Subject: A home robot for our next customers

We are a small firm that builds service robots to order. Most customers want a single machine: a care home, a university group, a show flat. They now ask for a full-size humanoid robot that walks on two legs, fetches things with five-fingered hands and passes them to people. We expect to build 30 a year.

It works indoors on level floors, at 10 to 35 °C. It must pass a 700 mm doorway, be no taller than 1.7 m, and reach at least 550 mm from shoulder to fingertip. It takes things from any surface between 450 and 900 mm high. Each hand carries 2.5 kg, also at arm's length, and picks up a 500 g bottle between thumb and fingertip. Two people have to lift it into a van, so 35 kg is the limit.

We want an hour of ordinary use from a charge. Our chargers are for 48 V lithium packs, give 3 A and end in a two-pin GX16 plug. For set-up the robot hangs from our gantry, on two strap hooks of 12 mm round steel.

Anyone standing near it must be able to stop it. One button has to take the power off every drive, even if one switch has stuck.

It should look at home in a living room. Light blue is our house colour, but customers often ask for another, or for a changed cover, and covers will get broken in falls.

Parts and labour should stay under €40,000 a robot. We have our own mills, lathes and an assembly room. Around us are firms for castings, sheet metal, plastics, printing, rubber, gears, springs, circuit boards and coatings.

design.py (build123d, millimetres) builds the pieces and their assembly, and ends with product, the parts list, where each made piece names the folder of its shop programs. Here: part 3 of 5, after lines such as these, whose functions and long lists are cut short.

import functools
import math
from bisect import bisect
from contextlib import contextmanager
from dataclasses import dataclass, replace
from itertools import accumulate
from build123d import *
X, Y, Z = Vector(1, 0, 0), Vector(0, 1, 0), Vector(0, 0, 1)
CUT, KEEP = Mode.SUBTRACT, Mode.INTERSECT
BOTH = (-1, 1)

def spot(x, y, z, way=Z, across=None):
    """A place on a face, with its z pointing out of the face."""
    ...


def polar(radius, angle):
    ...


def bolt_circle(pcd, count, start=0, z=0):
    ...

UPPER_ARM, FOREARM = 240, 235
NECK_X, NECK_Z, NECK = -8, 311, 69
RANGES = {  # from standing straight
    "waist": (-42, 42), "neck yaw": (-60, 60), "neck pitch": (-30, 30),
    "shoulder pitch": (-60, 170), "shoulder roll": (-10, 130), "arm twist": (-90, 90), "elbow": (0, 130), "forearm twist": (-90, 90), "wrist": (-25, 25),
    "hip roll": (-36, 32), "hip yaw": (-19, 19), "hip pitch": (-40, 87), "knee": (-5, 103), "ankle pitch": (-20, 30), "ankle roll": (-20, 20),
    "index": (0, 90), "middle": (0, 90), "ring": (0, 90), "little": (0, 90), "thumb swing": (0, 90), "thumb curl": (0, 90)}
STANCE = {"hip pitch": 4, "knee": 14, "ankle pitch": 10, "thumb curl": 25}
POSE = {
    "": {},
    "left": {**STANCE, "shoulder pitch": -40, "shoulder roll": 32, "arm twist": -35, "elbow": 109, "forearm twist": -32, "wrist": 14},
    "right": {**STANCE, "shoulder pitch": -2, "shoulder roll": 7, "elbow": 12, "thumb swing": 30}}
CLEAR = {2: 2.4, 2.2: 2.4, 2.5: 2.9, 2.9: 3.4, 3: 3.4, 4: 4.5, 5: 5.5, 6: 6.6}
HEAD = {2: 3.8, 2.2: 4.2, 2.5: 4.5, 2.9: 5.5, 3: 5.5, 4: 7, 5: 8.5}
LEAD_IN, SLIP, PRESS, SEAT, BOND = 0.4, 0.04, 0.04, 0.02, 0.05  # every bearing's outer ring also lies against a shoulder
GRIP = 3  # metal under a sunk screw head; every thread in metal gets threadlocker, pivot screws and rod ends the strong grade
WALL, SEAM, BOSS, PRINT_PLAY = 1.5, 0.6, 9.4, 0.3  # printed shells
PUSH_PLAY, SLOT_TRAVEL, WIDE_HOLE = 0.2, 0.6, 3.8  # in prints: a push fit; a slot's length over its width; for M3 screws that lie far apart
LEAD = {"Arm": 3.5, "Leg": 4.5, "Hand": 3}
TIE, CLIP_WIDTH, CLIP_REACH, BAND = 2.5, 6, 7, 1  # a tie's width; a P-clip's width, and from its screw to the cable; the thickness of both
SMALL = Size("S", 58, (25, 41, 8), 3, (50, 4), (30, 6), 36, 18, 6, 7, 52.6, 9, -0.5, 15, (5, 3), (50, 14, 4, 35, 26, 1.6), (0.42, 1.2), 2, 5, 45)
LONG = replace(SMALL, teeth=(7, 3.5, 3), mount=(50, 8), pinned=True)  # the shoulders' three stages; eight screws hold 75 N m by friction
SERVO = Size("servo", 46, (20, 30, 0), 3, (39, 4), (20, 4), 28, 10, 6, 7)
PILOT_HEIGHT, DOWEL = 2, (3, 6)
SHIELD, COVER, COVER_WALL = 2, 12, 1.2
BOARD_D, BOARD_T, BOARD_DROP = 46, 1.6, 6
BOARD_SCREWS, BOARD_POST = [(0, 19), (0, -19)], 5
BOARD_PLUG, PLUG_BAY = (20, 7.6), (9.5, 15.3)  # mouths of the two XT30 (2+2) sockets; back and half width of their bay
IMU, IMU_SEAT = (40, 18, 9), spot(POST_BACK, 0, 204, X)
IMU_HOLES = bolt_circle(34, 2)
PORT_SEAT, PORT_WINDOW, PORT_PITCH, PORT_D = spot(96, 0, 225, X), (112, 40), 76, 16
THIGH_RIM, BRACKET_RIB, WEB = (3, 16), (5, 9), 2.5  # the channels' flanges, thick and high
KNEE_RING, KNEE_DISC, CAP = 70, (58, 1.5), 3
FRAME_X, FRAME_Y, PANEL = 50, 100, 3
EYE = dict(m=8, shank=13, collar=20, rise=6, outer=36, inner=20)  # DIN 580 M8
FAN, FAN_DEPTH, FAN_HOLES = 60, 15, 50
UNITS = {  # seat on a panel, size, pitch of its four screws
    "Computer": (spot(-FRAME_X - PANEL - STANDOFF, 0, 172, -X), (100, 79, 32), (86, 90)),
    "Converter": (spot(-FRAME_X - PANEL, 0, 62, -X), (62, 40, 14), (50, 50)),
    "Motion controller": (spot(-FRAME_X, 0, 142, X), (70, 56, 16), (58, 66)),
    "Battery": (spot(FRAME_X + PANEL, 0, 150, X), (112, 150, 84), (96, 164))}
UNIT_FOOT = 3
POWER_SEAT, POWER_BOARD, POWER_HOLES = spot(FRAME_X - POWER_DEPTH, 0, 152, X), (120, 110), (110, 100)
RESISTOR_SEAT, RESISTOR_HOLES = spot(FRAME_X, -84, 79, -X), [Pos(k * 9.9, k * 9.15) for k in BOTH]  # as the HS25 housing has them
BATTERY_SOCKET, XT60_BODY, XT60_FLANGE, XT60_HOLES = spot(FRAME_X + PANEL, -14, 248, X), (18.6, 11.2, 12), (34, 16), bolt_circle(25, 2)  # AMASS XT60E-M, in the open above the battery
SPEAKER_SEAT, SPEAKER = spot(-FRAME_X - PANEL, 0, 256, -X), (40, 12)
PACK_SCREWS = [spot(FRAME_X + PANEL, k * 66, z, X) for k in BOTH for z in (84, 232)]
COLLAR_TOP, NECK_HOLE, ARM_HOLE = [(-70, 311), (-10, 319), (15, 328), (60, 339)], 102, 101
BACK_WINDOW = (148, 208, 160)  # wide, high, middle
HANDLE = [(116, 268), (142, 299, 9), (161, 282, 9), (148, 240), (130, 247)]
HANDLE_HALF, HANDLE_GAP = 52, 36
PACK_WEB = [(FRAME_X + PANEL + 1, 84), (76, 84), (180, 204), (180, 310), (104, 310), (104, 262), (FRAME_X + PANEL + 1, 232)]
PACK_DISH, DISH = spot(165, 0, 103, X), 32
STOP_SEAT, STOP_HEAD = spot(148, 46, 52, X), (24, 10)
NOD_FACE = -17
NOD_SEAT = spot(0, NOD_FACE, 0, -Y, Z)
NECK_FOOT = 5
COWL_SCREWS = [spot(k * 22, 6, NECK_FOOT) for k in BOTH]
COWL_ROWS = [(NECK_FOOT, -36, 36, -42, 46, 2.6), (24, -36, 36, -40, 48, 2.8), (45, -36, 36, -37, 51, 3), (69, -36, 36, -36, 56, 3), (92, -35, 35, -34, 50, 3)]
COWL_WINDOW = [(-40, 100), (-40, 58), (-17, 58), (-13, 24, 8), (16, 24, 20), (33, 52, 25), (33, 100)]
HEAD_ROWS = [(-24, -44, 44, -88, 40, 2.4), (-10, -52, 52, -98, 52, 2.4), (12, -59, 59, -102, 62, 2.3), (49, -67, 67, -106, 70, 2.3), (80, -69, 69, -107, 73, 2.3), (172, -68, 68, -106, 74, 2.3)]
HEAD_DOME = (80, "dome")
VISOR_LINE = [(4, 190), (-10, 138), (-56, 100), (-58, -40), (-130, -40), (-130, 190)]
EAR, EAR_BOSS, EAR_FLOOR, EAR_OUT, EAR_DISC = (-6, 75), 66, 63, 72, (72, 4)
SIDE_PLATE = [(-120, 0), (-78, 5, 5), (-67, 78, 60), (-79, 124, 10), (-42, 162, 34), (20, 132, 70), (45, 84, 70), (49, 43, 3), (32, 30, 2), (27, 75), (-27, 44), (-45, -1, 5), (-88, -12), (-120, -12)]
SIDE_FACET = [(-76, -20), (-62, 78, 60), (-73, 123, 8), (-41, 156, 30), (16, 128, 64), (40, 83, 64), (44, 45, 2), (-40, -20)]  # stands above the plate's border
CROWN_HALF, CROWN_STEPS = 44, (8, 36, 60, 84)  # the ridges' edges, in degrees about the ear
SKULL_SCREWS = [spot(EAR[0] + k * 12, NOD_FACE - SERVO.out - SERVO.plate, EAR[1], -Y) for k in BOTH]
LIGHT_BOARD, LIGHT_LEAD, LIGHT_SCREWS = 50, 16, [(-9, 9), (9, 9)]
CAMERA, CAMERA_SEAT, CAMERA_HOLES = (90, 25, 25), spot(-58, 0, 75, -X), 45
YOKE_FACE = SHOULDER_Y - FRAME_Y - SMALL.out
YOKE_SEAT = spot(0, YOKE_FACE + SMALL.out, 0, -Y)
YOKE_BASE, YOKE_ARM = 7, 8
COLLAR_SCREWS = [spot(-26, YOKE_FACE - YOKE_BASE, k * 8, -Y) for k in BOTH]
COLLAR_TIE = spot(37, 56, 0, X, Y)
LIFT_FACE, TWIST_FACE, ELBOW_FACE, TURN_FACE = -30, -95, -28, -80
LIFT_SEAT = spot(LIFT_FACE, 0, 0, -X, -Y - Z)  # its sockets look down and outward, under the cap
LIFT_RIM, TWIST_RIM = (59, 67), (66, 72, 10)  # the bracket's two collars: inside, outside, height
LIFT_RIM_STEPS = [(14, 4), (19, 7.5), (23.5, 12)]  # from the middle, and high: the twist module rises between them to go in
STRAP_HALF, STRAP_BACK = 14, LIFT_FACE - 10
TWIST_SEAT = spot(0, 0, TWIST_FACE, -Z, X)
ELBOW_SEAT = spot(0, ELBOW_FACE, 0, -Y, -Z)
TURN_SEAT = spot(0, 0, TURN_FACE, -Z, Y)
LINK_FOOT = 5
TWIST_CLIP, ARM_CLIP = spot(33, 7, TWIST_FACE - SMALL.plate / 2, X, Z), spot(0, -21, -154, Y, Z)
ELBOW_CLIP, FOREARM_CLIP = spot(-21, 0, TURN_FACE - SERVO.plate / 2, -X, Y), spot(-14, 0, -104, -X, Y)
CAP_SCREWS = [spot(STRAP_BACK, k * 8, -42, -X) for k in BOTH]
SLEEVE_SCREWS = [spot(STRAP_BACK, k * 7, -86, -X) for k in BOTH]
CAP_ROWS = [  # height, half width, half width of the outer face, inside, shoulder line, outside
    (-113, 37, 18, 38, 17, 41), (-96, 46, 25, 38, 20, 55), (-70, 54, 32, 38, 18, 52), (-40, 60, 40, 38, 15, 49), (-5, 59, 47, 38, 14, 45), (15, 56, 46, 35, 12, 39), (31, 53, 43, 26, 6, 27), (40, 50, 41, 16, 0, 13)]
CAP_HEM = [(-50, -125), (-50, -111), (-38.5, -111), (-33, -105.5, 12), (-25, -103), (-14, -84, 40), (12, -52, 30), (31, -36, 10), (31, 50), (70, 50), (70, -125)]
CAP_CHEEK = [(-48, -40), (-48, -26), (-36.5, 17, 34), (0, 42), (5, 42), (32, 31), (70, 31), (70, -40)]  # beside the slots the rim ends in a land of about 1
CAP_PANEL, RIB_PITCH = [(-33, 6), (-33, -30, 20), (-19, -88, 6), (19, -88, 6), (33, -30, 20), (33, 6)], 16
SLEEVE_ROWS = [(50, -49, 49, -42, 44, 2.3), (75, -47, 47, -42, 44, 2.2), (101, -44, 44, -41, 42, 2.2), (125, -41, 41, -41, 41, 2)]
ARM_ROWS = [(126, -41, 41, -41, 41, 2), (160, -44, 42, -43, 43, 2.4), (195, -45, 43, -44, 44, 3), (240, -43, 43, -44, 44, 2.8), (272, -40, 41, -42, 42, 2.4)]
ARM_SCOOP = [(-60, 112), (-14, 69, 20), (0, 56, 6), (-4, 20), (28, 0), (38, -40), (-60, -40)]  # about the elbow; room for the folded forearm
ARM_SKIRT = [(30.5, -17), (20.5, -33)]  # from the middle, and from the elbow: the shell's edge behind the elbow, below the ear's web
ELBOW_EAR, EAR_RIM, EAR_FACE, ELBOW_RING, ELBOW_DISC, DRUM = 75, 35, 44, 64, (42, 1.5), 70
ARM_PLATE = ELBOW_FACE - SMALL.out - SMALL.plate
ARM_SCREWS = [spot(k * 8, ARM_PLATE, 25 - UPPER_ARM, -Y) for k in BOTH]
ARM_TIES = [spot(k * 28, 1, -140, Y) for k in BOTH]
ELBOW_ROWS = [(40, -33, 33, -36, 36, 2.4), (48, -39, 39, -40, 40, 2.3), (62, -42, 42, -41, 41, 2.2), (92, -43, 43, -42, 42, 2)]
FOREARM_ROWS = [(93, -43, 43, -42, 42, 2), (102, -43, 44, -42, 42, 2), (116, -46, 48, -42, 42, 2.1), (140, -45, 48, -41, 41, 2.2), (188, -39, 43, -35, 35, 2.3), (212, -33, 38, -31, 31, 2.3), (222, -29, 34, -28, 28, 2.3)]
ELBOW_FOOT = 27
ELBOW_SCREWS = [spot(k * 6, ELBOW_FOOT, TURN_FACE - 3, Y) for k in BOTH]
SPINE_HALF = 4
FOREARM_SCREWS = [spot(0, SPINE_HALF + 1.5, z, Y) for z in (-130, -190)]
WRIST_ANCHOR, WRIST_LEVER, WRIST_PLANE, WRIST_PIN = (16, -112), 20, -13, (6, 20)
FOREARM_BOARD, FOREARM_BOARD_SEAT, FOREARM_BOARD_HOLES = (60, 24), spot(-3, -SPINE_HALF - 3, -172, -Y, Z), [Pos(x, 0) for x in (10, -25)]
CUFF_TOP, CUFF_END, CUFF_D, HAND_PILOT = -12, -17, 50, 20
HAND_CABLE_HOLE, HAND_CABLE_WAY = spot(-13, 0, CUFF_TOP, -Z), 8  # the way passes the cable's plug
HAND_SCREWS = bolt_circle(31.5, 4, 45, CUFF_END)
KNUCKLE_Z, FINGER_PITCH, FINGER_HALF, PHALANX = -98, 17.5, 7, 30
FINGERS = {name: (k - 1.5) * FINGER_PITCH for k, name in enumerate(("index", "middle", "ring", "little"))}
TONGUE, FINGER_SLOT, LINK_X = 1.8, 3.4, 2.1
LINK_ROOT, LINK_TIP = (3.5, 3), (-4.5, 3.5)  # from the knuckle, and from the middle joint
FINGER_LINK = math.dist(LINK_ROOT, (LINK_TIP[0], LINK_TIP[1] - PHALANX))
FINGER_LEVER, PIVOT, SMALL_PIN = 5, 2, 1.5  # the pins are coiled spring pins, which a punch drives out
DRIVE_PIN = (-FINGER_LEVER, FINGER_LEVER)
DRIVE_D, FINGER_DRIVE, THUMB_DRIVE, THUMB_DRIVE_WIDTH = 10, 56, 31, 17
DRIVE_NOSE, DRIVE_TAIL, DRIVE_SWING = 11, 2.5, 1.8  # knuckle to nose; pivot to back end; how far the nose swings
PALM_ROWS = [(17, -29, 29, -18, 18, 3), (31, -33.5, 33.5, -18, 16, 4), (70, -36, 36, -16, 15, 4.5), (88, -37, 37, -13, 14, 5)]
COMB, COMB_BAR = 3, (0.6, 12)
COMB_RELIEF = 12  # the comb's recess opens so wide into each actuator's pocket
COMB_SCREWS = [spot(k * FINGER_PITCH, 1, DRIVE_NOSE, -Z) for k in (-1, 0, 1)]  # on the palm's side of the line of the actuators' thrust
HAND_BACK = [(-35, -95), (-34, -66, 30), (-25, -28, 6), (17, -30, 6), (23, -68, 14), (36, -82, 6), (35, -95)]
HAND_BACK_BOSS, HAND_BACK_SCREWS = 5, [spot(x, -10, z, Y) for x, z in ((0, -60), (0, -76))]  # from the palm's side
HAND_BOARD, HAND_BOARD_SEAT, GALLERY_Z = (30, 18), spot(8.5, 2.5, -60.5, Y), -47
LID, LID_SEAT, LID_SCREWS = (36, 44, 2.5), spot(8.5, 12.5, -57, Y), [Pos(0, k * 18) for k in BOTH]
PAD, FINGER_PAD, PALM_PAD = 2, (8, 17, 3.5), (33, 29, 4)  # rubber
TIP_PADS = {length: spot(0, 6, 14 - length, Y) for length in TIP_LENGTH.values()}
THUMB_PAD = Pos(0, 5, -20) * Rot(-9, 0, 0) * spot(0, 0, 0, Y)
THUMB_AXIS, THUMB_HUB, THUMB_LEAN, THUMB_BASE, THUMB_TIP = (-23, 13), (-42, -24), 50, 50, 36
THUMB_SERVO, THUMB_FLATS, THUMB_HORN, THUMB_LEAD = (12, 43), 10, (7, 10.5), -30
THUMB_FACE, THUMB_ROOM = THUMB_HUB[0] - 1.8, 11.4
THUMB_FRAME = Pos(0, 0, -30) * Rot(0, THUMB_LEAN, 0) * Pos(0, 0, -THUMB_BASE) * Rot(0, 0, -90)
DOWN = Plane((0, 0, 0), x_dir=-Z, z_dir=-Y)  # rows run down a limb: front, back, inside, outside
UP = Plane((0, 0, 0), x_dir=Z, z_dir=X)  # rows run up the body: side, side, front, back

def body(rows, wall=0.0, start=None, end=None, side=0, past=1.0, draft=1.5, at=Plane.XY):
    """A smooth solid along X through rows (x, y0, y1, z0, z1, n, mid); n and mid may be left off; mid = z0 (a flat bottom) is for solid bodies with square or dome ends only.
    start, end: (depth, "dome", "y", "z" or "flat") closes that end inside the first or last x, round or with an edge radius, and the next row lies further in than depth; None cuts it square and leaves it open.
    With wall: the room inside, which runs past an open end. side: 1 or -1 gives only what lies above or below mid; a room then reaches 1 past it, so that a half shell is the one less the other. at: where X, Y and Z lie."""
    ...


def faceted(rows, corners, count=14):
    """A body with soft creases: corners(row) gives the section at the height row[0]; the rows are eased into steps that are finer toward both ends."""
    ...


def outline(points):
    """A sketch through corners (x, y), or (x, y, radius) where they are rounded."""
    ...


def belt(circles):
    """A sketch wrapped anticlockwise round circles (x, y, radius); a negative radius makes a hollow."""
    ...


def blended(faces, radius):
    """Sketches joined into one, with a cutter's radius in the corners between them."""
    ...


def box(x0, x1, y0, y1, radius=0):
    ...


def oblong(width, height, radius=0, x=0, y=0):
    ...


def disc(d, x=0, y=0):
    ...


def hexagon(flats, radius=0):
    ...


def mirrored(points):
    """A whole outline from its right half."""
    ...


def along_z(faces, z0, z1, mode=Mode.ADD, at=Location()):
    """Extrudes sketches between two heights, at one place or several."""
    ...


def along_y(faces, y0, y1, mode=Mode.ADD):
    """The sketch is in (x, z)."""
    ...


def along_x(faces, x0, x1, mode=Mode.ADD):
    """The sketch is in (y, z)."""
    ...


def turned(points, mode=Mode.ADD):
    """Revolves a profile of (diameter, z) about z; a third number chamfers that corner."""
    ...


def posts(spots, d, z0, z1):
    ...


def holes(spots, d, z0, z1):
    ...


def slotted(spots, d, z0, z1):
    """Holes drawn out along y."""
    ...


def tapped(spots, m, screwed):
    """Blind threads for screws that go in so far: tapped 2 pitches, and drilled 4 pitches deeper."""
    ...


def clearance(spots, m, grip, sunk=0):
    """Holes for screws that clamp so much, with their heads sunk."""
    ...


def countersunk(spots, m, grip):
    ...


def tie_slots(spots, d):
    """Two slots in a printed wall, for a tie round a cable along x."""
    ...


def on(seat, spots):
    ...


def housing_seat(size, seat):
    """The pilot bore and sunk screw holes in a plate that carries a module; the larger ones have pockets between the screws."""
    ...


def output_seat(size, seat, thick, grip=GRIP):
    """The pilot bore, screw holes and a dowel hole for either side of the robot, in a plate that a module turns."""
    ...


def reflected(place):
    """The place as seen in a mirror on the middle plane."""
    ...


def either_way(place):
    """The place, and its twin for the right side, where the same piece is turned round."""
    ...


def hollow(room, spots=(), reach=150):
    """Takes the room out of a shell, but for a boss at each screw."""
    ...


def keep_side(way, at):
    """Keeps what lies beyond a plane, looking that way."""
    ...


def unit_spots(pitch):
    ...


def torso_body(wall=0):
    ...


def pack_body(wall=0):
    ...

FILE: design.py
def make_backpack():
    """Two webs join the screw tubes, and ribs under the handle's roots lead its load into them."""
    tube, top, root = PACK_SCREWS[-1].position.Y, PACK_SCREWS[-1].position.Z, (HANDLE_HALF + HANDLE_GAP) / 2
    with BuildPart() as webs:
        for k in BOTH:
            along_y((outline(PACK_WEB) - disc(48, 98, 190)).face(), k * (tube - WALL / 2), k * (tube + WALL / 2))
            along_y(box(110, 180, top, 310), k * root, k * (root + WALL))
            along_z(box(110, 180, k * root, k * tube), top - WALL, top)
    with BuildPart() as pack:
        along_y(outline(HANDLE), -HANDLE_HALF, HANDLE_HALF)
        fillet(pack.edges().filter_by(Plane.XZ), 4)
        along_y(outline([(110, 276), (132, 282, 4), (154, 266, 4), (170, 232), (110, 232)]), -HANDLE_GAP, HANDLE_GAP, CUT)
        add(pack_body())
        hollow(pack_body(WALL).cut(webs.part, *posts([STOP_SEAT, PACK_DISH], DISH + 2 * WALL, -WALL, 40)), PACK_SCREWS)
        window = along_x(oblong(BACK_WINDOW[0] - 2, BACK_WINDOW[1] - 2, 13, 0, BACK_WINDOW[2]), FRAME_X + 1, 150, Mode.PRIVATE)
        add(torso_body(-SEAM).cut(window), mode=CUT)
        clearance(PACK_SCREWS, 3, GRIP, 150)
        holes([STOP_SEAT, PACK_DISH], DISH, 0, 40)
        holes([STOP_SEAT], PORT_D + PRINT_PLAY, -WALL, 0)
    return pack.part


def make_unit(name):
    """A bought case with a foot flange."""
    _, (wide, high, deep), pitch = UNITS[name]
    with BuildPart() as unit:
        along_z(oblong(wide, pitch[1] + 8, 3), 0, UNIT_FOOT)
        along_z(oblong(wide, high, 3), UNIT_FOOT, deep)
        clearance(unit_spots(pitch), 3, UNIT_FOOT)
        if name != "Battery":
            along_z([oblong(4, high, 0, 8 * k) for k in range(-3, 4)], deep - 6, deep, CUT)  # cooling fins
    return unit.part


def make_power_board():
    with BuildPart() as board:
        along_z(oblong(*POWER_BOARD), 0, BOARD_T)
        holes(unit_spots(POWER_HOLES), 3.2, 0, BOARD_T)
    return board.part


def make_brake_resistor():
    with BuildPart() as resistor:
        along_z(oblong(27, 27, 1), 0, UNIT_FOOT)
        along_y(outline(mirrored([(6.6, 0), (6.6, 14, 4)])), -13.5, 13.5)
        clearance(RESISTOR_HOLES, 3, UNIT_FOOT)
    return resistor.part


def make_battery_socket():
    wide, high, deep = XT60_BODY
    with BuildPart() as socket:
        along_z(oblong(*XT60_FLANGE, 4), 0, UNIT_FOOT)
        along_z(oblong(wide, high, 1), -deep, 0)
        along_z(oblong(wide - 3, high - 3, 1), UNIT_FOOT - 8, UNIT_FOOT, CUT)
        add(posts(bolt_circle(7.2, 2), 3.5, UNIT_FOOT - 8, UNIT_FOOT - 1))
        clearance(XT60_HOLES, 3, UNIT_FOOT)
    return socket.part


def make_fan():
    with BuildPart() as fan:
        along_z(oblong(FAN, FAN, 4), 0, FAN_DEPTH)
        along_z(disc(FAN - 3), 0, FAN_DEPTH, CUT)
        along_z(disc(26), 0, FAN_DEPTH - 1)
        along_z(box(10, FAN / 2 - 1, -1.5, 1.5), 0, 3, at=[Rot(0, 0, 90 * k) for k in range(4)])
        clearance(unit_spots((FAN_HOLES, FAN_HOLES)), 3, FAN_DEPTH)
    return fan.part


def make_speaker():
    with BuildPart() as speaker:
        turned([(0, 0), (32, 0), (32, 4), (SPEAKER[0], SPEAKER[1] - 2), SPEAKER, (SPEAKER[0] - 4, SPEAKER[1]), (10, SPEAKER[1] - 4), (0, SPEAKER[1] - 4)])
    return speaker.part


def make_inertial_unit():
    with BuildPart() as case:
        along_z(oblong(*IMU[:2], 2), 0, IMU[2])
        clearance(IMU_HOLES, 3, IMU[2])
    return case.part


def make_panel_part(head, high, deep):
    """A 16 mm panel button or socket; the panel's face is z = 0."""
    with BuildPart() as button:
        turned([(0, -deep), (PORT_D, -deep, 0.5), (PORT_D, 0), (head, 0), (head, high, 1), (head - 6, high), (head - 6, high - 0.5), (0, high - 0.5)])
    return button.part


def make_lifting_eye():
    e = EYE
    with BuildPart() as eye:
        turned([(0, -e["shank"]), (e["m"], -e["shank"], 0.8), (e["m"], 0), (e["collar"], 0), (e["collar"], e["rise"], 2.5), (0, e["rise"])])
        with Locations(spot(0, 0, e["outer"] / 2 + 0.2, X)):
            Torus((e["outer"] + e["inner"]) / 4, (e["outer"] - e["inner"]) / 4)
    return eye.part


# ================================================================ neck and head
def make_neck_bracket():
    """Turns on the yaw servo; two struts carry the pitch servo."""
    with BuildPart() as bracket:
        along_y(outline([(-26, 0), (31, 0), (36, NECK - 10, 20), (22, NECK + 25, 22), (-25, NECK + 25, 24)]), NOD_FACE - SERVO.plate, NOD_FACE)
        along_y(outline([(-18, 16, 5), (18, 16, 8), (29, NECK - 17, 4.5), (12, NECK - 24, 10), (-18, NECK - 24, 4)]), -40, 0, CUT)
        along_z(outline([(-26, NOD_FACE), (31, NOD_FACE), (31, 16, 8), (-26, 16, 6)]), 0, NECK_FOOT)
        output_seat(SERVO, Pos(0, 0, -SERVO.out), NECK_FOOT, NECK_FOOT)
        housing_seat(SERVO, Pos(0, 0, NECK) * NOD_SEAT)
        holes(COWL_SCREWS, 3, 0, -NECK_FOOT)
    return bracket.part


def make_neck_cowl():
    with BuildPart() as cowl:
        add(body(COWL_ROWS, draft=0, at=UP))
        hollow(body(COWL_ROWS, WALL, draft=0, at=UP).cut(along_z([box(k * 16, k * 60, 0, 12) for k in BOTH], 0, NECK_FOOT + GRIP, Mode.PRIVATE)))
        along_y(outline(COWL_WINDOW), -50, 50, CUT)
        along_y(disc(SERVO.od + 3, 0, NECK), -50, 50, CUT)
        clearance(COWL_SCREWS, 3, GRIP)
    return cowl.part


def make_head_frame():
    """Turns on the pitch servo, and carries skull and camera."""
    face, front = NOD_FACE - SERVO.out, CAMERA_SEAT.position.X
    low, high = EAR[1] - 9, EAR[1] + 9
    with BuildPart() as frame:
        along_y(outline([(-15, -15, 15), (15, -15, 15), (15, high, 6), (front, high), (front, low), (-15, low, 12)]), face - SERVO.plate, face)
        along_x(box(face, 30, low, high), front, front + 5)
        output_seat(SERVO, NOD_SEAT, SERVO.plate)
        along_y(oblong(19, 46, 7.5, 0, 41), -40, 0, CUT)
        holes(SKULL_SCREWS, 3, 0, -SERVO.plate)
        clearance([CAMERA_SEAT * spot(k * CAMERA_HOLES / 2, 0, 0, -Z) for k in (0, 1)], 3, 5)
    return frame.part


@functools.cache
def head_body(wall=0):
    return body(HEAD_ROWS, wall, end=HEAD_DOME, past=-wall, draft=0, at=UP)


def make_skull():
    ears = [spot(EAR[0], 0, EAR[1], Y * k) for k in BOTH]
    ridges = [outline([EAR, *((EAR[0] + x, EAR[1] + z) for x, z in (polar(140, a + 0.8), polar(140, b - 0.8)))]) - disc(90, *EAR) for a, b in zip(CROWN_STEPS, CROWN_STEPS[1:])]
    lights = [Pos(x, 0, z) * ear * Pos(0, 0, EAR_FLOOR) for ear in ears for x, z in LIGHT_SCREWS]
    with BuildPart() as skull:
        along_y([ridge.face() for ridge in ridges], -CROWN_HALF, CROWN_HALF)
        add(head_body(-3), mode=KEEP)
        add(head_body())
        add(posts(ears, EAR_BOSS, 50, EAR_OUT))
        hollow(head_body(WALL).cut(*posts(ears, EAR_BOSS - 2, EAR_FLOOR - WALL, 90)), SKULL_SCREWS)
        holes(ears, EAR_BOSS - 8, EAR_FLOOR, 90)
        add(posts(lights, 5.5, 0, -6.5))
        holes(lights, 1.7, 0, -6.5)
        along_x([oblong(24, 2.4, 1.1, k * 22, EAR[1] + 17 + 5 * row) for k in BOTH for row in range(5)], 30, 90, CUT)  # vents in the lowest ridge
        holes(on(Pos(0, 0, -LIGHT_LEAD), ears), 10, 55, 90)  # for the light's lead
        along_y(outline(VISOR_LINE), -90, 90, CUT)
        along_y(outline([(-68, -40), (-68, -20), (-42, -12), (90, -9), (90, -40)]), -90, 90, CUT)  # jaw line
        along_y(outline([(0, -20), (80, -20), (80, 17), (0, 17)]), -39, 39, CUT)  # the nape slides over the cowl
        clearance(SKULL_SCREWS, 3, GRIP, 60)
    return skull.part


def make_visor():
    with BuildPart() as visor:
        add(head_body())
        hollow(head_body(WALL))
        along_y(outline(VISOR_LINE), -90, 90, KEEP)
        along_y(outline([(-80, -30), (-50, -14), (-50, -30)]), -90, 90, CUT)  # the chin clears the cowl
    return visor.part

@functools.cache
def make_head_plate():
    """The blue plate round the disc, which runs forward under the visor."""
    with BuildPart() as plate:
        along_y(outline(SIDE_PLATE), -90, -SEAM / 2)
        add(head_body(-3), mode=KEEP)
        add(along_y((box(-130, 70, -30, 190) - outline(SIDE_FACET)).face(), -95, 5, Mode.PRIVATE) - head_body(-1.8), mode=CUT)
        add(head_body(-0.4), mode=CUT)
        along_y(disc(EAR_BOSS + PRINT_PLAY, *EAR), -90, 0, CUT)
    return plate.part


def make_light_board():
    with BuildPart() as board:
        along_z(disc(LIGHT_BOARD), 0, BOARD_T)
        along_z([disc(CLEAR[2.2], *at) for at in LIGHT_SCREWS], 0, BOARD_T, CUT)
    return board.part


def make_ear_disc():
    d, thick = EAR_DISC
    with BuildPart() as lens:
        turned([(0, -2), (EAR_BOSS - 8.4, -2, LEAD_IN), (EAR_BOSS - 8.4, 0), (d, 0), (d, thick, 1.5), (0, thick)])
    return lens.part


def make_camera():
    with BuildPart() as camera:
        along_z(oblong(*CAMERA[:2], 12), 0, CAMERA[2])
        along_z([disc(9, x) for x in (-32, -12, 18, 32)], CAMERA[2] - 1, CAMERA[2], CUT)
        along_z([disc(3, k * CAMERA_HOLES / 2) for k in (-1, 0, 1)], 0, 4, CUT)
    return camera.part


# ================================================================ arm
def make_shoulder_yoke():
    """From the pitch flange round to the roll flange."""
    face = LIFT_FACE - SMALL.out
    with BuildPart() as yoke:
        along_y(blended([disc(42), box(face - YOKE_ARM, 0, -17, 17)], 12), YOKE_FACE - YOKE_BASE, YOKE_FACE)
        along_x(blended([disc(42), box(0, YOKE_FACE, -17, 17)], 12), face - YOKE_ARM, face)
        output_seat(SMALL, YOKE_SEAT, YOKE_BASE, YOKE_BASE)
        output_seat(SMALL, spot(LIFT_FACE, 0, 0, -X), YOKE_ARM)
        holes(COLLAR_SCREWS, 3, 0, -YOKE_BASE)
    return yoke.part


def make_shoulder_collar():
    """Turns with the yoke, and closes the arm hole."""
    rim, face, back = ARM_HOLE - 4, LIFT_FACE - SMALL.out, YOKE_FACE - YOKE_BASE
    rib = COLLAR_TIE.position.X
    with BuildPart() as collar:
        revolve(outline([(0, 47), (30, 47, 50), (rim / 2, 55, 4), (rim / 2, back), (0, back)]), Axis.Y)
        room = revolve(outline([(0, back), (rim / 2 - WALL, back), (rim / 2 - WALL, 56, 3), (30, 47 + WALL, 50), (0, 47 + WALL)]), Axis.Y, mode=Mode.PRIVATE)
        hollow(room.cut(along_y(box(rib - COVER_WALL, rib, -rim, rim), 40, COLLAR_TIE.position.Y + 4, Mode.PRIVATE)))  # a rib for the cable's tie
        along_y(box(-31, -21, -13, 13), 48.4, back)  # pad on the yoke
        clearance(COLLAR_SCREWS, 3, GRIP, 20)
        along_y([box(-rim, face + 0.3, -21.5, 21.5), oblong(8, 20, 3.9, rib + 4.2)], 40, back, CUT)
        tie_slots([COLLAR_TIE], LEAD["Arm"])
    return collar.part


def make_shoulder_bracket():
    """Carries the roll module, and the twist module below it. A collar round each seat takes the pitch moment from the screws into the strap."""
    foot, (bore, outside), (well, wide, low) = TWIST_FACE - SMALL.plate, LIFT_RIM, TWIST_RIM
    upright = blended([disc(outside), box(-STRAP_HALF, STRAP_HALF, foot, 0)], 20)
    shelf = (blended([disc(wide), box(STRAP_BACK, 0, -STRAP_HALF, STRAP_HALF)], 6) & box(-50, TWIST_CLIP.position.X, -50, 50)).face()
    with BuildPart() as bracket:
        along_x(outline(mirrored([(30, foot), (30, TWIST_FACE), (STRAP_HALF, TWIST_FACE, 8.5), (STRAP_HALF, TWIST_FACE + 10)])), STRAP_BACK, LIFT_FACE)  # the strap's root
        along_z(shelf, foot, 0, KEEP)
        along_x(upright, LIFT_FACE - LONG.plate, LIFT_FACE)
        along_x((upright - disc(bore) - box(-40, 40, -24, 40)).face(), STRAP_BACK, LIFT_FACE)  # the yoke swings above it
        for half, high in LIFT_RIM_STEPS:
            along_x(list((disc(outside) - disc(bore) - box(-half, half, -40, 0) - box(-40, 40, 20, 40)).faces()), LIFT_FACE, LIFT_FACE + high)
        along_z(shelf, foot, TWIST_FACE)
        along_z((disc(wide) - disc(well) - box(18, 50, -50, 50)).face(), foot - low, foot)
        housing_seat(LONG, LIFT_SEAT)
        holes(on(reflected(LIFT_SEAT), LONG.pin_spots), DOWEL[0] + SLIP, 0, LONG.plate)  # for the right arm
        housing_seat(SMALL, TWIST_SEAT)
        holes(CAP_SCREWS + SLEEVE_SCREWS, 3, 0, STRAP_BACK - LIFT_FACE)
        tapped([TWIST_CLIP, reflected(TWIST_CLIP)], 3, 6)
    return bracket.part


def cap_body(wall=0):
    rows = [(z - wall * (k in (0, len(CAP_ROWS) - 1)), half - wall, flat - wall, inside + wall, line - wall / 2, outside - 1.9 * wall) for k, (z, half, flat, inside, line, outside) in enumerate(CAP_ROWS)]
    return faceted(rows, lambda half, flat, inside, line, outside: mirrored([(flat, -outside, 7), (half, -line, 18), (half - 4, inside)]), 18)


@functools.cache
def make_shoulder_cap():
    """The ribbed pauldron. The yoke swings in one of its slots, the cable in the other."""
    low, high = CAP_ROWS[1], CAP_ROWS[4]
    face = Pos(0, -high[5], high[0]) * Rot(90 - math.degrees(math.atan2(low[5] - high[5], high[0] - low[0])), 0, 0) * Pos(0, -high[0], 0)
    slot = outline([(-60, 2), (0, -22), (60, -32), (60, 60), (-60, 60)])
    near, far = SMALL.out - LIFT_FACE - 1.5, SMALL.out - LIFT_FACE + YOKE_ARM + 1.5
    with BuildPart() as cap:
        add(cap_body())
        hollow(cap_body(WALL), CAP_SCREWS)
        along_x(outline(CAP_HEM), -80, 80, CUT)
        add(body(SLEEVE_ROWS, -SEAM, draft=0, at=DOWN), mode=CUT)
        along_z(outline(CAP_PANEL), -1.6, 6, CUT, face)
        along_z([oblong(6, 74 - 6 * abs(k), 2.9, k * RIB_PITCH, 3 * abs(k) - 44) for k in (-1, 0, 1)], -2.4, 0.8, at=face)
        for k in BOTH:
            along_x(slot, k * near, k * far, CUT)
            along_x((slot - outline(CAP_CHEEK)).face(), k * near, k * 80, CUT)
        along_x(box(CAP_ROWS[-1][3] + 0.5, 40, 30, 50), -far, far, CUT)  # squares the crown's inner edge
        clearance(CAP_SCREWS, 3, GRIP, 40)
    return cap.part


@functools.cache
def make_arm_sleeve():
    with BuildPart() as sleeve:
        add(body(SLEEVE_ROWS, draft=0, at=DOWN))
        hollow(body(SLEEVE_ROWS, WALL, draft=0, at=DOWN), SLEEVE_SCREWS)
        clearance(SLEEVE_SCREWS, 3, 2, 20)
    return sleeve.part


def make_arm_link():
    """From the twist flange down to the elbow flange."""
    top, face = TWIST_FACE - SMALL.out, ARM_PLATE + SMALL.plate
    with BuildPart() as link:
        along_x(outline([(-21, top - LINK_FOOT, 3), (-17, top - LINK_FOOT), (-17, top), (-29, top), (-29, -164, 12), (ARM_PLATE, -196, 12), (ARM_PLATE, -210), (face, -210), (face, -200, 12), (-21, -168, 12)]), -14, 14)
        along_y(blended([disc(42, 0, -UPPER_ARM), box(-14, 14, -UPPER_ARM, -206)], 10), ARM_PLATE, face)
        along_z(blended([disc(40), box(-14, 14, -29, 0)], 6), top - LINK_FOOT, top)
        output_seat(SMALL, spot(0, 0, TWIST_FACE, -Z, Y), LINK_FOOT, LINK_FOOT)
        output_seat(SMALL, Pos(0, 0, -UPPER_ARM) * ELBOW_SEAT, SMALL.plate)
        holes(ARM_SCREWS, 3, 0, -SMALL.plate)
        holes([ARM_CLIP], 3, 0, -8)
    return link.part


@functools.cache
def make_arm_shell(side):
    """Half of the upper arm with its elbow ear. side: -1 outer, 1 inner."""
    elbow = Pos(0, -UPPER_ARM)
    room = body(ARM_ROWS, WALL, draft=0, at=DOWN)
    skirt = outline([(side * y, z) for y, z in ARM_SKIRT] + [(side * EAR_RIM, z) for _, z in ARM_SKIRT[::-1]])
    with BuildPart() as web:  # behind the elbow the ear's rim runs on to the shell
        along_y(elbow * ((disc(ELBOW_EAR) - disc(ELBOW_EAR - 2 * WALL)) & box(0, 60, ARM_SKIRT[0][1], 24)).face(), side * 20, side * EAR_RIM)
        add(room, mode=CUT)
    with BuildPart() as shell:
        add(body(ARM_ROWS, draft=0, at=DOWN))
        hollow(room, ARM_TIES, side * 60)
        keep_side(Y * side, side)
        along_y(elbow * outline(ARM_SCOOP), -60, 60, CUT)
        along_y(elbow * disc(ELBOW_EAR - 1), -60, 60, CUT)
        along_x(elbow * skirt, 0, 60, CUT)
        along_y(elbow * disc(ELBOW_EAR), side * EAR_RIM, side * (EAR_FACE + 0.5))
        add(web.part)
        along_y(elbow * disc(ELBOW_EAR - 2 * WALL), 0, -side * ARM_PLATE, CUT)
        along_y(elbow * box(-15, 15, 0, 50), 0, -side * ARM_PLATE, CUT)  # the link, or the cable, passes the rim
        if side < 0:
            countersunk(ARM_SCREWS, 3, EAR_FACE + 0.5 + ARM_PLATE)
            holes(ARM_TIES, 2.3, 0, -9)
        else:
            clearance(ARM_TIES, 2.9, GRIP, 60)
    return shell.part


def make_elbow_ring():
    with BuildPart() as ring:
        turned([(ELBOW_DISC[0] + 1, 0), (ELBOW_RING, 0), (ELBOW_RING, 1.5), (ELBOW_RING - 8, CAP), (ELBOW_DISC[0] + 1, CAP, 0.5)])
    return ring.part


def make_elbow_drum():
    """Bonded over the elbow module, in the module's frame."""
    end = -ELBOW_FACE + EAR_RIM - 1
    with BuildPart() as drum:
        turned([(SMALL.od + PRINT_PLAY, 0, 0.5), (DRUM, 0), (DRUM, -end), (DRUM - 3, -end), (DRUM - 3, -6), (SMALL.od + PRINT_PLAY, -6)])
        along_z(box(0, DRUM, -PLUG_BAY[1], PLUG_BAY[1]), 8 - end, -end, CUT)  # for the plugs
    return drum.part


def make_elbow_bracket():
    """Carries the elbow module and the forearm's servo."""
    foot, back = TURN_FACE - SERVO.plate, ELBOW_FACE - SMALL.plate
    with BuildPart() as bracket:
        along_y(blended([disc(DRUM - 2), box(-12, 12, foot, 0)], 8.5), back, ELBOW_FACE)
        along_z(outline(mirrored([(12, back), (12, -24, 4.5), (21, -17, 6), (21, ELBOW_FOOT, 11)])), foot, TURN_FACE)
        housing_seat(SMALL, ELBOW_SEAT)
        along_y([Rot(0, 0, 90 * k) * oblong(8.6, 20, 4.2, 27) for k in range(3)], back, ELBOW_FACE - WEB, CUT)
        housing_seat(SERVO, TURN_SEAT)
        tapped(ELBOW_SCREWS, 3, 5)
        holes(either_way(ELBOW_CLIP), 3, 0, -7)
    return bracket.part


@functools.cache
def make_elbow_shell():
    with BuildPart() as shell:
        add(body(ELBOW_ROWS, draft=0, at=DOWN))
        hollow(body(ELBOW_ROWS, WALL, draft=0, at=DOWN), ELBOW_SCREWS)
        along_z(box(-14, 14, ELBOW_FACE - SMALL.plate - 0.5, 0), -30, -60, CUT)
        clearance(ELBOW_SCREWS, 3, GRIP, 30)
    return shell.part


@functools.cache
def make_forearm_link():
    """From the servo's flange to the wrist pin."""
    top = TURN_FACE - SERVO.out
    with BuildPart() as link:
        along_y(blended([outline(mirrored([(8, -FOREARM), (14, top - 20), (14, top)])), disc(18, 0, -FOREARM), belt([(0, WRIST_ANCHOR[1], 6), (*WRIST_ANCHOR, 6)])], 5), -SPINE_HALF, SPINE_HALF)
        along_z(oblong(28, 26, 7), top - LINK_FOOT, top)
        along_y(disc(10, *WRIST_ANCHOR), WRIST_PLANE + 3, 0)
        output_seat(SERVO, TURN_SEAT * Rot(0, 0, 45), PILOT_HEIGHT + 2, PILOT_HEIGHT + 2)
        clearance(on(TURN_SEAT * Rot(0, 0, 45), SERVO.output_spots), SERVO.m, LINK_FOOT)
        along_y([disc(4, *WRIST_ANCHOR), disc(8, 0, -FOREARM)], -20, 20, CUT)
        along_y([belt([(0, -104, 6.5), (0, -117, 6.5)]), belt([(0, -142, 5.5), (0, -152, 5.5)]), belt([(0, -171, 4.6), (0, -179, 4.6)]), belt([(0, -206, 4.6), (0, -220, 4.6)])], -20, 20, CUT)  # lightening
        add(posts(FOREARM_SCREWS, BOSS, 0, -2))
        holes(FOREARM_SCREWS + [FOREARM_CLIP], 3, 0, -3 * SPINE_HALF)
        add(posts(on(FOREARM_BOARD_SEAT, FOREARM_BOARD_HOLES), BOARD_POST, 0, -3))
        tapped(on(FOREARM_BOARD_SEAT, FOREARM_BOARD_HOLES), 2, 4.4)
    return link.part


@functools.cache
def make_forearm_shell():
    with BuildPart() as shell:
        add(body(FOREARM_ROWS, draft=0, at=DOWN))
        hollow(body(FOREARM_ROWS, WALL, draft=0, at=DOWN), FOREARM_SCREWS)
        clearance(FOREARM_SCREWS, 3, GRIP, 60)
    return shell.part


def make_forearm_board():
    with BuildPart() as board:
        along_z(oblong(*FOREARM_BOARD), 0, BOARD_T)
        holes(FOREARM_BOARD_HOLES, CLEAR[2], 0, BOARD_T)
    return board.part


def make_wrist_cylinder():
    """The origin is its eye; the rod leaves toward -z."""
    with BuildPart() as case:
        turned([(0, -9), (16, -9, 2), (16, -92, 1), (6.1, -92), (6.1, -50), (0, -50)])
        along_y(outline(mirrored([(5, -10), (5, 5, 5)])), -2.9, 2.9)
        along_y(disc(5), -3, 3, CUT)
    return case.part


def make_wrist_rod():
    with BuildPart() as rod:
        along_z(disc(6), 7, 58)
        along_y(belt([(0, 0, 5), (0, 8, 2.5)]), -2.9, 2.9)
        along_y(disc(5), -3, 3, CUT)
    return rod.part


@functools.cache
def make_wrist_cuff():
    """The hand's flange, with the fork for the wrist pin and the lever for the push rod."""
    inner, outer = SPINE_HALF + 1.1, -WRIST_PLANE - 3
    with BuildPart() as cuff:
        along_z(oblong(CUFF_D + 6, 36, 15), CUFF_END, CUFF_TOP)
        for k, gap in ((-1, SPINE_HALF + 0.2), (1, inner)):
            along_y(outline([(-7, CUFF_TOP), (WRIST_LEVER + 5, CUFF_TOP), (WRIST_LEVER + 5, 5, 5), (-7, 7, 6)]), k * gap, k * outer)
        holes(HAND_SCREWS, HEAD[3] + 1, GRIP, 30)
        clearance(HAND_SCREWS, 3, GRIP)
        along_z(disc(HAND_PILOT), CUFF_END, CUFF_END + PILOT_HEIGHT, CUT)
        holes([HAND_CABLE_HOLE], HAND_CABLE_WAY + 2, 0, CUFF_TOP - CUFF_END)
        along_y(disc(WRIST_PIN[0] - 0.02), -20, 20, CUT)
        along_y(disc(4, WRIST_LEVER), -20, 0, CUT)
    return cuff.part


# ================================================================ hand
def palm_body(wall=0):
    return body(PALM_ROWS, wall, past=0, draft=0, at=DOWN)


def drive_pivot(length):
    """Where an actuator of that length is pinned, from its knuckle."""
    return spot(0, -FINGER_LEVER, DRIVE_NOSE + length - DRIVE_TAIL, X)


def drive_room(width, length, at):
    """The pocket that an actuator swings in."""
    for swing, top in ((DRIVE_SWING, 0.7 * length), (DRIVE_SWING / 3, length + 0.5)):
        room = oblong(width + PRINT_PLAY, DRIVE_D + PRINT_PLAY + swing, DRIVE_D / 2, 0, -FINGER_LEVER - swing / 2)
        along_z(room, DRIVE_NOSE - 2, DRIVE_NOSE + top, CUT, at)


def comb_plate():
    bar = box(FINGERS["index"] - TONGUE, FINGERS["little"] + TONGUE, *COMB_BAR)
    return blended([bar, *(disc(9, at.position.X, at.position.Y) for at in COMB_SCREWS)], 3)


def servo_section(play=0):
    return (disc(THUMB_SERVO[0] + play) & oblong(20, THUMB_FLATS + play)).face()


@functools.cache
def make_palm():
    end, (x, y), knuckles = -PALM_ROWS[-1][0], THUMB_AXIS, Pos(0, 0, KNUCKLE_Z)
    way, floor = (-4, 5.5, HAND_CABLE_WAY / 2), HAND_BOARD_SEAT.position.Y
    with BuildPart() as palm:
        add(palm_body())
        along_z(disc(HAND_PILOT - 0.3), CUFF_END, CUFF_END + PILOT_HEIGHT - 0.3)
        along_z(disc(THUMB_SERVO[0] + 4, x, y), THUMB_HUB[0], end)  # ball of the thumb
        along_z(disc(10, x, y), THUMB_HUB[1], CUFF_END)
        along_z(Face(comb_plate().outer_wire().offset_2d(PRINT_PLAY / 2)), DRIVE_NOSE - COMB, DRIVE_NOSE, CUT, knuckles)
        reliefs = [box(at - COMB_RELIEF / 2, at + COMB_RELIEF / 2, -FINGER_LEVER, COMB_BAR[0]) for at in FINGERS.values()]
        along_z(reliefs + [box(FINGERS["ring"], FINGERS["little"] + TONGUE + PRINT_PLAY / 2, COMB_BAR[0], 20)], DRIVE_NOSE - COMB, DRIVE_NOSE, CUT, knuckles)
        holes(HAND_SCREWS + on(knuckles, COMB_SCREWS), 4, 0, -5.7)
        drive_room(DRIVE_D, FINGER_DRIVE, [Pos(at, 0, KNUCKLE_Z) for at in FINGERS.values()])
        holes([knuckles * drive_pivot(FINGER_DRIVE)], PIVOT, -40, 40)
        along_z(box(-29, 29, -2, floor + 2, 1), GALLERY_Z - 3, GALLERY_Z + 3, CUT)  # lead gallery
        along_z(oblong(HAND_BOARD[0] + 1, HAND_BOARD[1] + 8), floor - LID_SEAT.position.Y, 0, CUT, LID_SEAT)
        along_z(oblong(LID[0] + SEAM, LID[1] + SEAM, 5), 0, 10, CUT, LID_SEAT)
        along_y([box(13, 24, -78, -27), box(2, 24, -34, -27)], floor, LID_SEAT.position.Y, CUT)  # room for the leads' slack
        holes(on(LID_SEAT, LID_SCREWS), 1.7, 0, -5)
        along_z(belt([(HAND_CABLE_HOLE.position.X, 0, way[2]), way]), THUMB_LEAD + 2, 0, CUT)  # cable way
        along_z(disc(HAND_CABLE_WAY, *way[:2]), GALLERY_Z, THUMB_LEAD + 2, CUT)
        along_z(box(way[0], -1, way[1], 12), CUFF_END, 0, CUT)  # squares the pilot's end beside it
        along_z(box(x, way[0], y - THUMB_ROOM, 8), THUMB_LEAD + 2, THUMB_HUB[1] + 0.3, CUT)  # opens it into the thumb's room
        along_z(box(x, way[0], 3.5, 12), THUMB_LEAD - 3, THUMB_LEAD + 3, CUT)  # to the thumb
        along_z(box(x, 0, y - 5.5, y - 2.5), end, -62, CUT)  # to the thumb servo
        along_z(outline([(-50, y - THUMB_ROOM), (x + THUMB_ROOM, y - THUMB_ROOM, 8), (x + THUMB_ROOM, 30), (-50, 30)]), THUMB_HUB[0] - 0.3, THUMB_HUB[1] + 0.3, CUT)  # the thumb swings here
        along_z(Pos(x, y) * servo_section(PUSH_PLAY), end, THUMB_FACE, CUT)
        along_z(disc(THUMB_HORN[0] + 1.6, x, y), end, THUMB_HUB[0], CUT)
        along_z(disc(DOWEL[0] + 0.2, x, y), THUMB_HUB[1], 0, CUT)  # the cuff keeps this pin in
        for cut, at in zip((holes, slotted), HAND_BACK_SCREWS):  # one boss locates the hand back, the other only keeps it from turning
            cut([at], HAND_BACK_BOSS + PRINT_PLAY, 0, -12)
            cut([at], CLEAR[2.2], 0, 2)
        holes(HAND_BACK_SCREWS, HEAD[2.2] + 1, 2, 32)
    return palm.part


def make_palm_lid():
    with BuildPart() as lid:
        along_z(oblong(*LID[:2], 5), 0, LID[2])
        clearance(LID_SCREWS, 2.2, LID[2])
    return lid.part


def make_pad(size):
    with BuildPart() as pad:
        along_z(oblong(*size), 0, PAD)
    return pad.part


def make_knuckle_comb():
    """Four tongues for the knuckle pin and the links' pins; drawn about the knuckle line. It also keeps the thumb servo in."""
    top, edge = DRIVE_NOSE, COMB_BAR[0]
    with BuildPart() as comb:
        along_z(comb_plate(), top - COMB, top)
        for x in FINGERS.values():
            along_x(outline([(edge, top), (edge, 3), (-3, 3, 1), (-3, -3, 3), (6.4, -3, 3), (6.4, top)]), x - TONGUE, x + TONGUE)
        along_x([disc(PIVOT), disc(SMALL_PIN, *LINK_ROOT)], -40, 40, CUT)
        countersunk(COMB_SCREWS, 3, COMB)
    return comb.part


@functools.cache
def make_hand_back():
    """The white plate, with a hood over each knuckle."""
    end = -PALM_ROWS[-1][0]
    with BuildPart() as back:
        along_y(outline(HAND_BACK), -30, -6)
        add(palm_body(-2), mode=KEEP)
        add(palm_body(-0.15).cut(*posts(HAND_BACK_SCREWS, HAND_BACK_BOSS, 0, -12)), mode=CUT)
        holes(HAND_BACK_SCREWS, 1.7, 0, -5.4)
        along_y(box(-34, 34, end - 3, end), -15.5, -10.5)
        for x in FINGERS.values():
            add(body([(-end + 0.5, x - 8.5, x + 8.5, 10.2, 17), (-end + 6, x - 8.5, x + 8.5, 10.2, 17), (-end + 16, x - 8, x + 8, 10.2, 15)], end=(8, "z"), draft=0, at=DOWN))
    return back.part


def make_hand_board():
    with BuildPart() as board:
        along_z(oblong(*HAND_BOARD), 0, BOARD_T)
    return board.part


def knuckle(length):
    """The forked root of a finger, with the lever that the actuator's rod is pinned to."""
    along_x(belt([(0, 0, 7.4), (*DRIVE_PIN, 2.6)]), -FINGER_HALF, FINGER_HALF)
    along_x(box(-12, 12, -length, 12), -FINGER_SLOT, FINGER_SLOT, CUT)
    along_x([disc(PIVOT + 0.2), disc(PIVOT, *DRIVE_PIN)], -10, 10, CUT)


def make_phalanx():
    with BuildPart() as phalanx:
        add(body([(0, -6.8, 6.8, -7.2, 7.2, 3), (12, -7.4, 7.4, -7.6, 7.6, 3), (PHALANX, -6.3, 6.3, -6.3, 6.6, 3)], draft=0, at=DOWN))
        along_x(disc(13.6, 0, -PHALANX), -6.5, 6.5)
        knuckle(9)
        along_x(outline([(-4.8, 0), (-4.8, -20), (-12, -22), (-12, -45), (12, -45), (12, 0)]), -FINGER_SLOT, FINGER_SLOT, CUT)  # channel for the link
        along_x([disc(PIVOT, 0, -PHALANX), disc(SMALL_PIN + 0.3, *LINK_ROOT)], -10, 10, CUT)  # the link's pin goes in through the cheek
    return phalanx.part


def make_fingertip(length):
    with BuildPart() as tip:
        add(body([(4, -6.5, 6.5, -6.5, 6.5, 2.6), (length / 2, -6.3, 6.3, -7, 5.6, 2.4), (length, -5.6, 5.6, -8, 2.6, 2.2)], end=(6, "dome"), draft=0, at=DOWN))
        along_x(outline([(-12, -7.4), (12, -7.4), (12, 0), (-12, 0)]) & box(0, 12, -12, 0), -10, 10, CUT)
        along_x(disc(14.4), -10, 10, CUT)
        along_x(belt([(*LINK_TIP, 2), (-2, -9, 3), (1, -9, 3), (0, 0, 3.4)]), -TONGUE, TONGUE)
        along_x(disc(4.1), 0.2 - FINGER_SLOT, FINGER_SLOT - 0.2)
        along_x([disc(PIVOT + 0.2), disc(SMALL_PIN, *LINK_TIP)], -10, 10, CUT)
        along_z(oblong(20, FINGER_PAD[1] + PRINT_PLAY), 0, 5, CUT, TIP_PADS[length])
    return tip.part


def make_finger_link():
    with BuildPart() as link:
        along_z(blended([disc(3.8), disc(3.8, FINGER_LINK), box(0, FINGER_LINK, -1.1, 1.1)], 1), 0, 1)
        along_z([disc(SMALL_PIN + 0.2), disc(SMALL_PIN + 0.2, FINGER_LINK)], 0, 1, CUT)
    return link.part


def make_thumb_base():
    """Swings about z on the servo's hexagon horn, and holds the actuator that curls the tip."""
    rows = [(2 - THUMB_BASE, -8.5, 8.5, -6, 11, 3), (-40, -11, 11, -10, 15, 3.4), (-22, -11, 11, -14, 16, 3.2), (-10, -11, 11, -10, 15, 3.8), (0, -11, 11, -7, 10, 4.5), (5, -11, 11, -4, 5, 4.5)]
    fork = (THUMB_DRIVE_WIDTH + PRINT_PLAY) / 2
    with BuildPart() as base:
        add(THUMB_FRAME * body(rows, draft=0, at=DOWN))
        along_z(disc(34), THUMB_HUB[0], -90, CUT)  # clears the ball of the thumb
        along_z(disc(34), THUMB_HUB[1], 0, CUT)
        along_z(disc(18), *THUMB_HUB)
        along_z(box(-20, 20, -20, DRIVE_NOSE - 1), -fork, fork, CUT, THUMB_FRAME * Location(Plane.YZ))
        drive_room(THUMB_DRIVE_WIDTH, THUMB_DRIVE, THUMB_FRAME)
        holes(on(THUMB_FRAME, [spot(0, 0, 0, X), drive_pivot(THUMB_DRIVE)]), PIVOT, -15, 15)
        holes([THUMB_FRAME * Rot(STANCE["thumb curl"], 0, 0) * spot(0, *DRIVE_PIN, X)], PIVOT + 0.4, -15, 15)  # the drive pin goes in through here
        along_z(outline([(-12, -3.5), (0, -3.5), (12, -7), (12, 12), (0, 12), (-3, 3.5), (-12, 3.5)]), THUMB_LEAD - 1.7, THUMB_LEAD + 1.7, CUT)  # for the actuator's lead and its plug
        along_z(disc(DOWEL[0] + 0.2), THUMB_HUB[1] - 3.2, THUMB_HUB[1], CUT)
        along_z(Rot(0, 0, 30) * hexagon(THUMB_HORN[0] + PUSH_PLAY), THUMB_HUB[0], THUMB_FACE + THUMB_HORN[1] + PRINT_PLAY, CUT)
    return base.part


def make_thumb_tip():
    with BuildPart() as tip:
        add(body([(0, -6.8, 6.8, -7.2, 7.2, 3), (12, -7.1, 7.1, -8, 8.5, 2.6), (THUMB_TIP, -6.5, 6.5, -5, 7, 2.2)], end=(7, "dome"), draft=0, at=DOWN))
        along_x(disc(7), 0.1 - THUMB_DRIVE_WIDTH / 2, THUMB_DRIVE_WIDTH / 2 - 0.1)
        knuckle(9)
        along_z(oblong(20, FINGER_PAD[1] + PRINT_PLAY), 0, 5, CUT, THUMB_PAD)
    return tip.part


def make_finger_actuator(section, length):
    """Coreless motor, gears, lead screw and driver. The origin is its pivot; the rod leaves toward -z."""
    nose = DRIVE_TAIL - length
    with BuildPart() as case:
        along_z(section, nose, DRIVE_TAIL)
        chamfer(case.edges().group_by(Axis.Z)[-1], LEAD_IN)
        along_z(disc(3.1), nose, nose + 17, CUT)
        along_x(disc(PIVOT + 0.1), -10, 10, CUT)
    return case.part


def make_finger_rod():
    with BuildPart() as rod:
        along_z(disc(3), 0, 22)
        along_x(disc(4), 0.2 - FINGER_SLOT, FINGER_SLOT - 0.2)
        along_x(disc(PIVOT + 0.1), -FINGER_SLOT, FINGER_SLOT, CUT)
    return rod.part


def make_thumb_servo():
    """Its two flats key it in the palm."""
    with BuildPart() as case:
        along_z(servo_section(), -THUMB_SERVO[1], 0)
        chamfer(case.edges().group_by(Axis.Z)[-1], 0.3)
        along_z(disc(4.1), -6, 0, CUT)
    return case.part


def make_thumb_shaft():
    """With its steel hexagon horn."""
    with BuildPart() as shaft:
        along_z(disc(4), -5.9, 0.5)
        along_z(Rot(0, 0, 30) * hexagon(THUMB_HORN[0]), 0.5, THUMB_HORN[1])
        chamfer(shaft.edges().group_by(Axis.Z)[-1], LEAD_IN)
    return shaft.part


# ================================================================ putting it together
PLACES, BODIES, STEPS = {}, {}, [[]]
JOINS, JOINTS, LOOPS, COUPLES, DRIVES, CABLES, TOOLS = [], [], [], [], [], [], []
LINKS = {}
HANDED = ("Thigh plate", "Thigh shell", "Thigh liner", "Kneecap", "Shin shell", "Shin liner", "Torso side", "Head plate", "Arm shell", "Arm liner", "Arm sleeve",
          "Shoulder cap", "Elbow shell", "Forearm link", "Forearm shell", "Wrist cuff", "Palm", "Hand back")
REVERSIBLE = ("Hip bracket", "Arm link", "Elbow bracket", "Knuckle comb", "Phalanx", "Fingertip long", "Fingertip short", "Thumb tip", "Light board",
              "Arm cable clip", "Leg cable clip")  # the right one is the left one turned round
HERE, FLIP = Location(), Rot(180, 0, 0)

class Link:
    """What moves as one. Places are given as on the left side."""

    def __init__(self, name, frame, side=""):
        self.name, self.frame, self.side = name, frame, side
        BODIES.setdefault(name, [])
        LINKS.setdefault(name, self)

    def toward(self, side):
        return Link(self.name, self.frame, side)

    def place(self, at):
        return self.frame * (reflected(at) if self.side == "right" else at)

    def point(self, at=HERE):
        return [round(v, 4) for v in self.place(at).position]

    def way(self, way, at=HERE):
        return [round(v, 6) for v in self.place(at * Pos(way)).position - self.place(at).position]

    def put(self, piece, at=HERE):
        piece = f"{piece} {self.side}" if piece in HANDED else piece
        PLACES.setdefault(piece, []).append(self.place(at * Rot(0, 0, 180) if self.side == "right" and piece in REVERSIBLE else at))
        BODIES[self.name].append(f"{piece}-{len(PLACES[piece])}")
        return BODIES[self.name][-1]

    def fit(self, piece, at=HERE, way=Z, travel=40, **joins):
        """Puts a copy in, from that way of its own frame, and joins it: press=copy, glue=copy."""
        copy = self.put(piece, at)
        step([copy], self.way(way, at), travel)
        JOINS.extend([copy, other, how] for how, other in joins.items())
        return copy

    def screws(self, piece, spots, grip, travel=22):
        copies = [self.put(piece, at * Pos(0, 0, grip)) for at in spots]
        step(copies, self.way(Z, spots[0]), travel)
        return copies

    def clip(self, limb, at):
        self.fit(f"{limb} cable clip", at, travel=10)
        self.screws("Button screw M3x8", [at], 2 * BAND, 10)

    def tie(self, limb, at, holder):
        copy = self.put(f"{limb} cable tie", at)
        STEPS[-1].append({"put": [copy], "in_place": "tied"})
        JOINS.append([copy, holder, "tie"])

    def joint(self, name, child, at=HERE, axis=Z, kind="hinge", **words):
        """The next link, whose frame stands at that place when the joint is straight."""
        angle = POSE[self.side].get(name, 0)
        link = Link(f"{self.side} {child}".strip(), self.place(at * Location((0, 0, 0), tuple(axis), angle)), self.side)
        link.hinge, link.axis = f"{self.side} {name}".strip(), self.way(-axis if self.side == "right" and kind == "hinge" else axis, at)
        if name in RANGES:
            words["range"] = [end - angle for end in RANGES[name]]
        JOINTS.append({"name": link.hinge, "type": kind, "on": self.name, "moves": link.name, "at": self.point(at), "axis": link.axis, **words})
        return link

    def loop(self, other, at, axis, **words):
        LOOPS.append({"between": [self.name, other.name], "at": self.point(at), "axis": self.way(axis, at), **words})


def step(copies, way, travel):
    STEPS[-1].append({"put": copies, "from": way, "travel": travel} if STEPS[-1] else {"put": copies})


@contextmanager
def group(name, way, travel, *then):
    """What is built aside first; then: further moves on its way out."""
    STEPS.append([])
    yield
    steps = STEPS.pop()
    STEPS[-1] += [{"group": name, "steps": steps}, {"put": ["@" + name], **({"path": [[v * travel for v in way], *then]} if then else {"from": way, "travel": travel})}]


def bearing(name, inner, outer, at, way, travel, shaft=None, seat=None):
    """at is in the frame of the outer ring's link."""
    rings = [Link(inner.name, outer.frame, outer.side).put(f"{name} inner", at), outer.put(f"{name} outer", at)]
    step(rings, outer.way(way, at), travel)
    JOINS.extend([ring, other, "press"] for ring, other in zip(rings, (shaft, seat)) if other)
    return rings


def rate(joint, by, rated, peak, speed, **words):
    DRIVES.append({"joint": joint, "by": by, "rated": round(rated, 2), "peak": round(peak, 2), "speed": speed, "brake": False, **words})
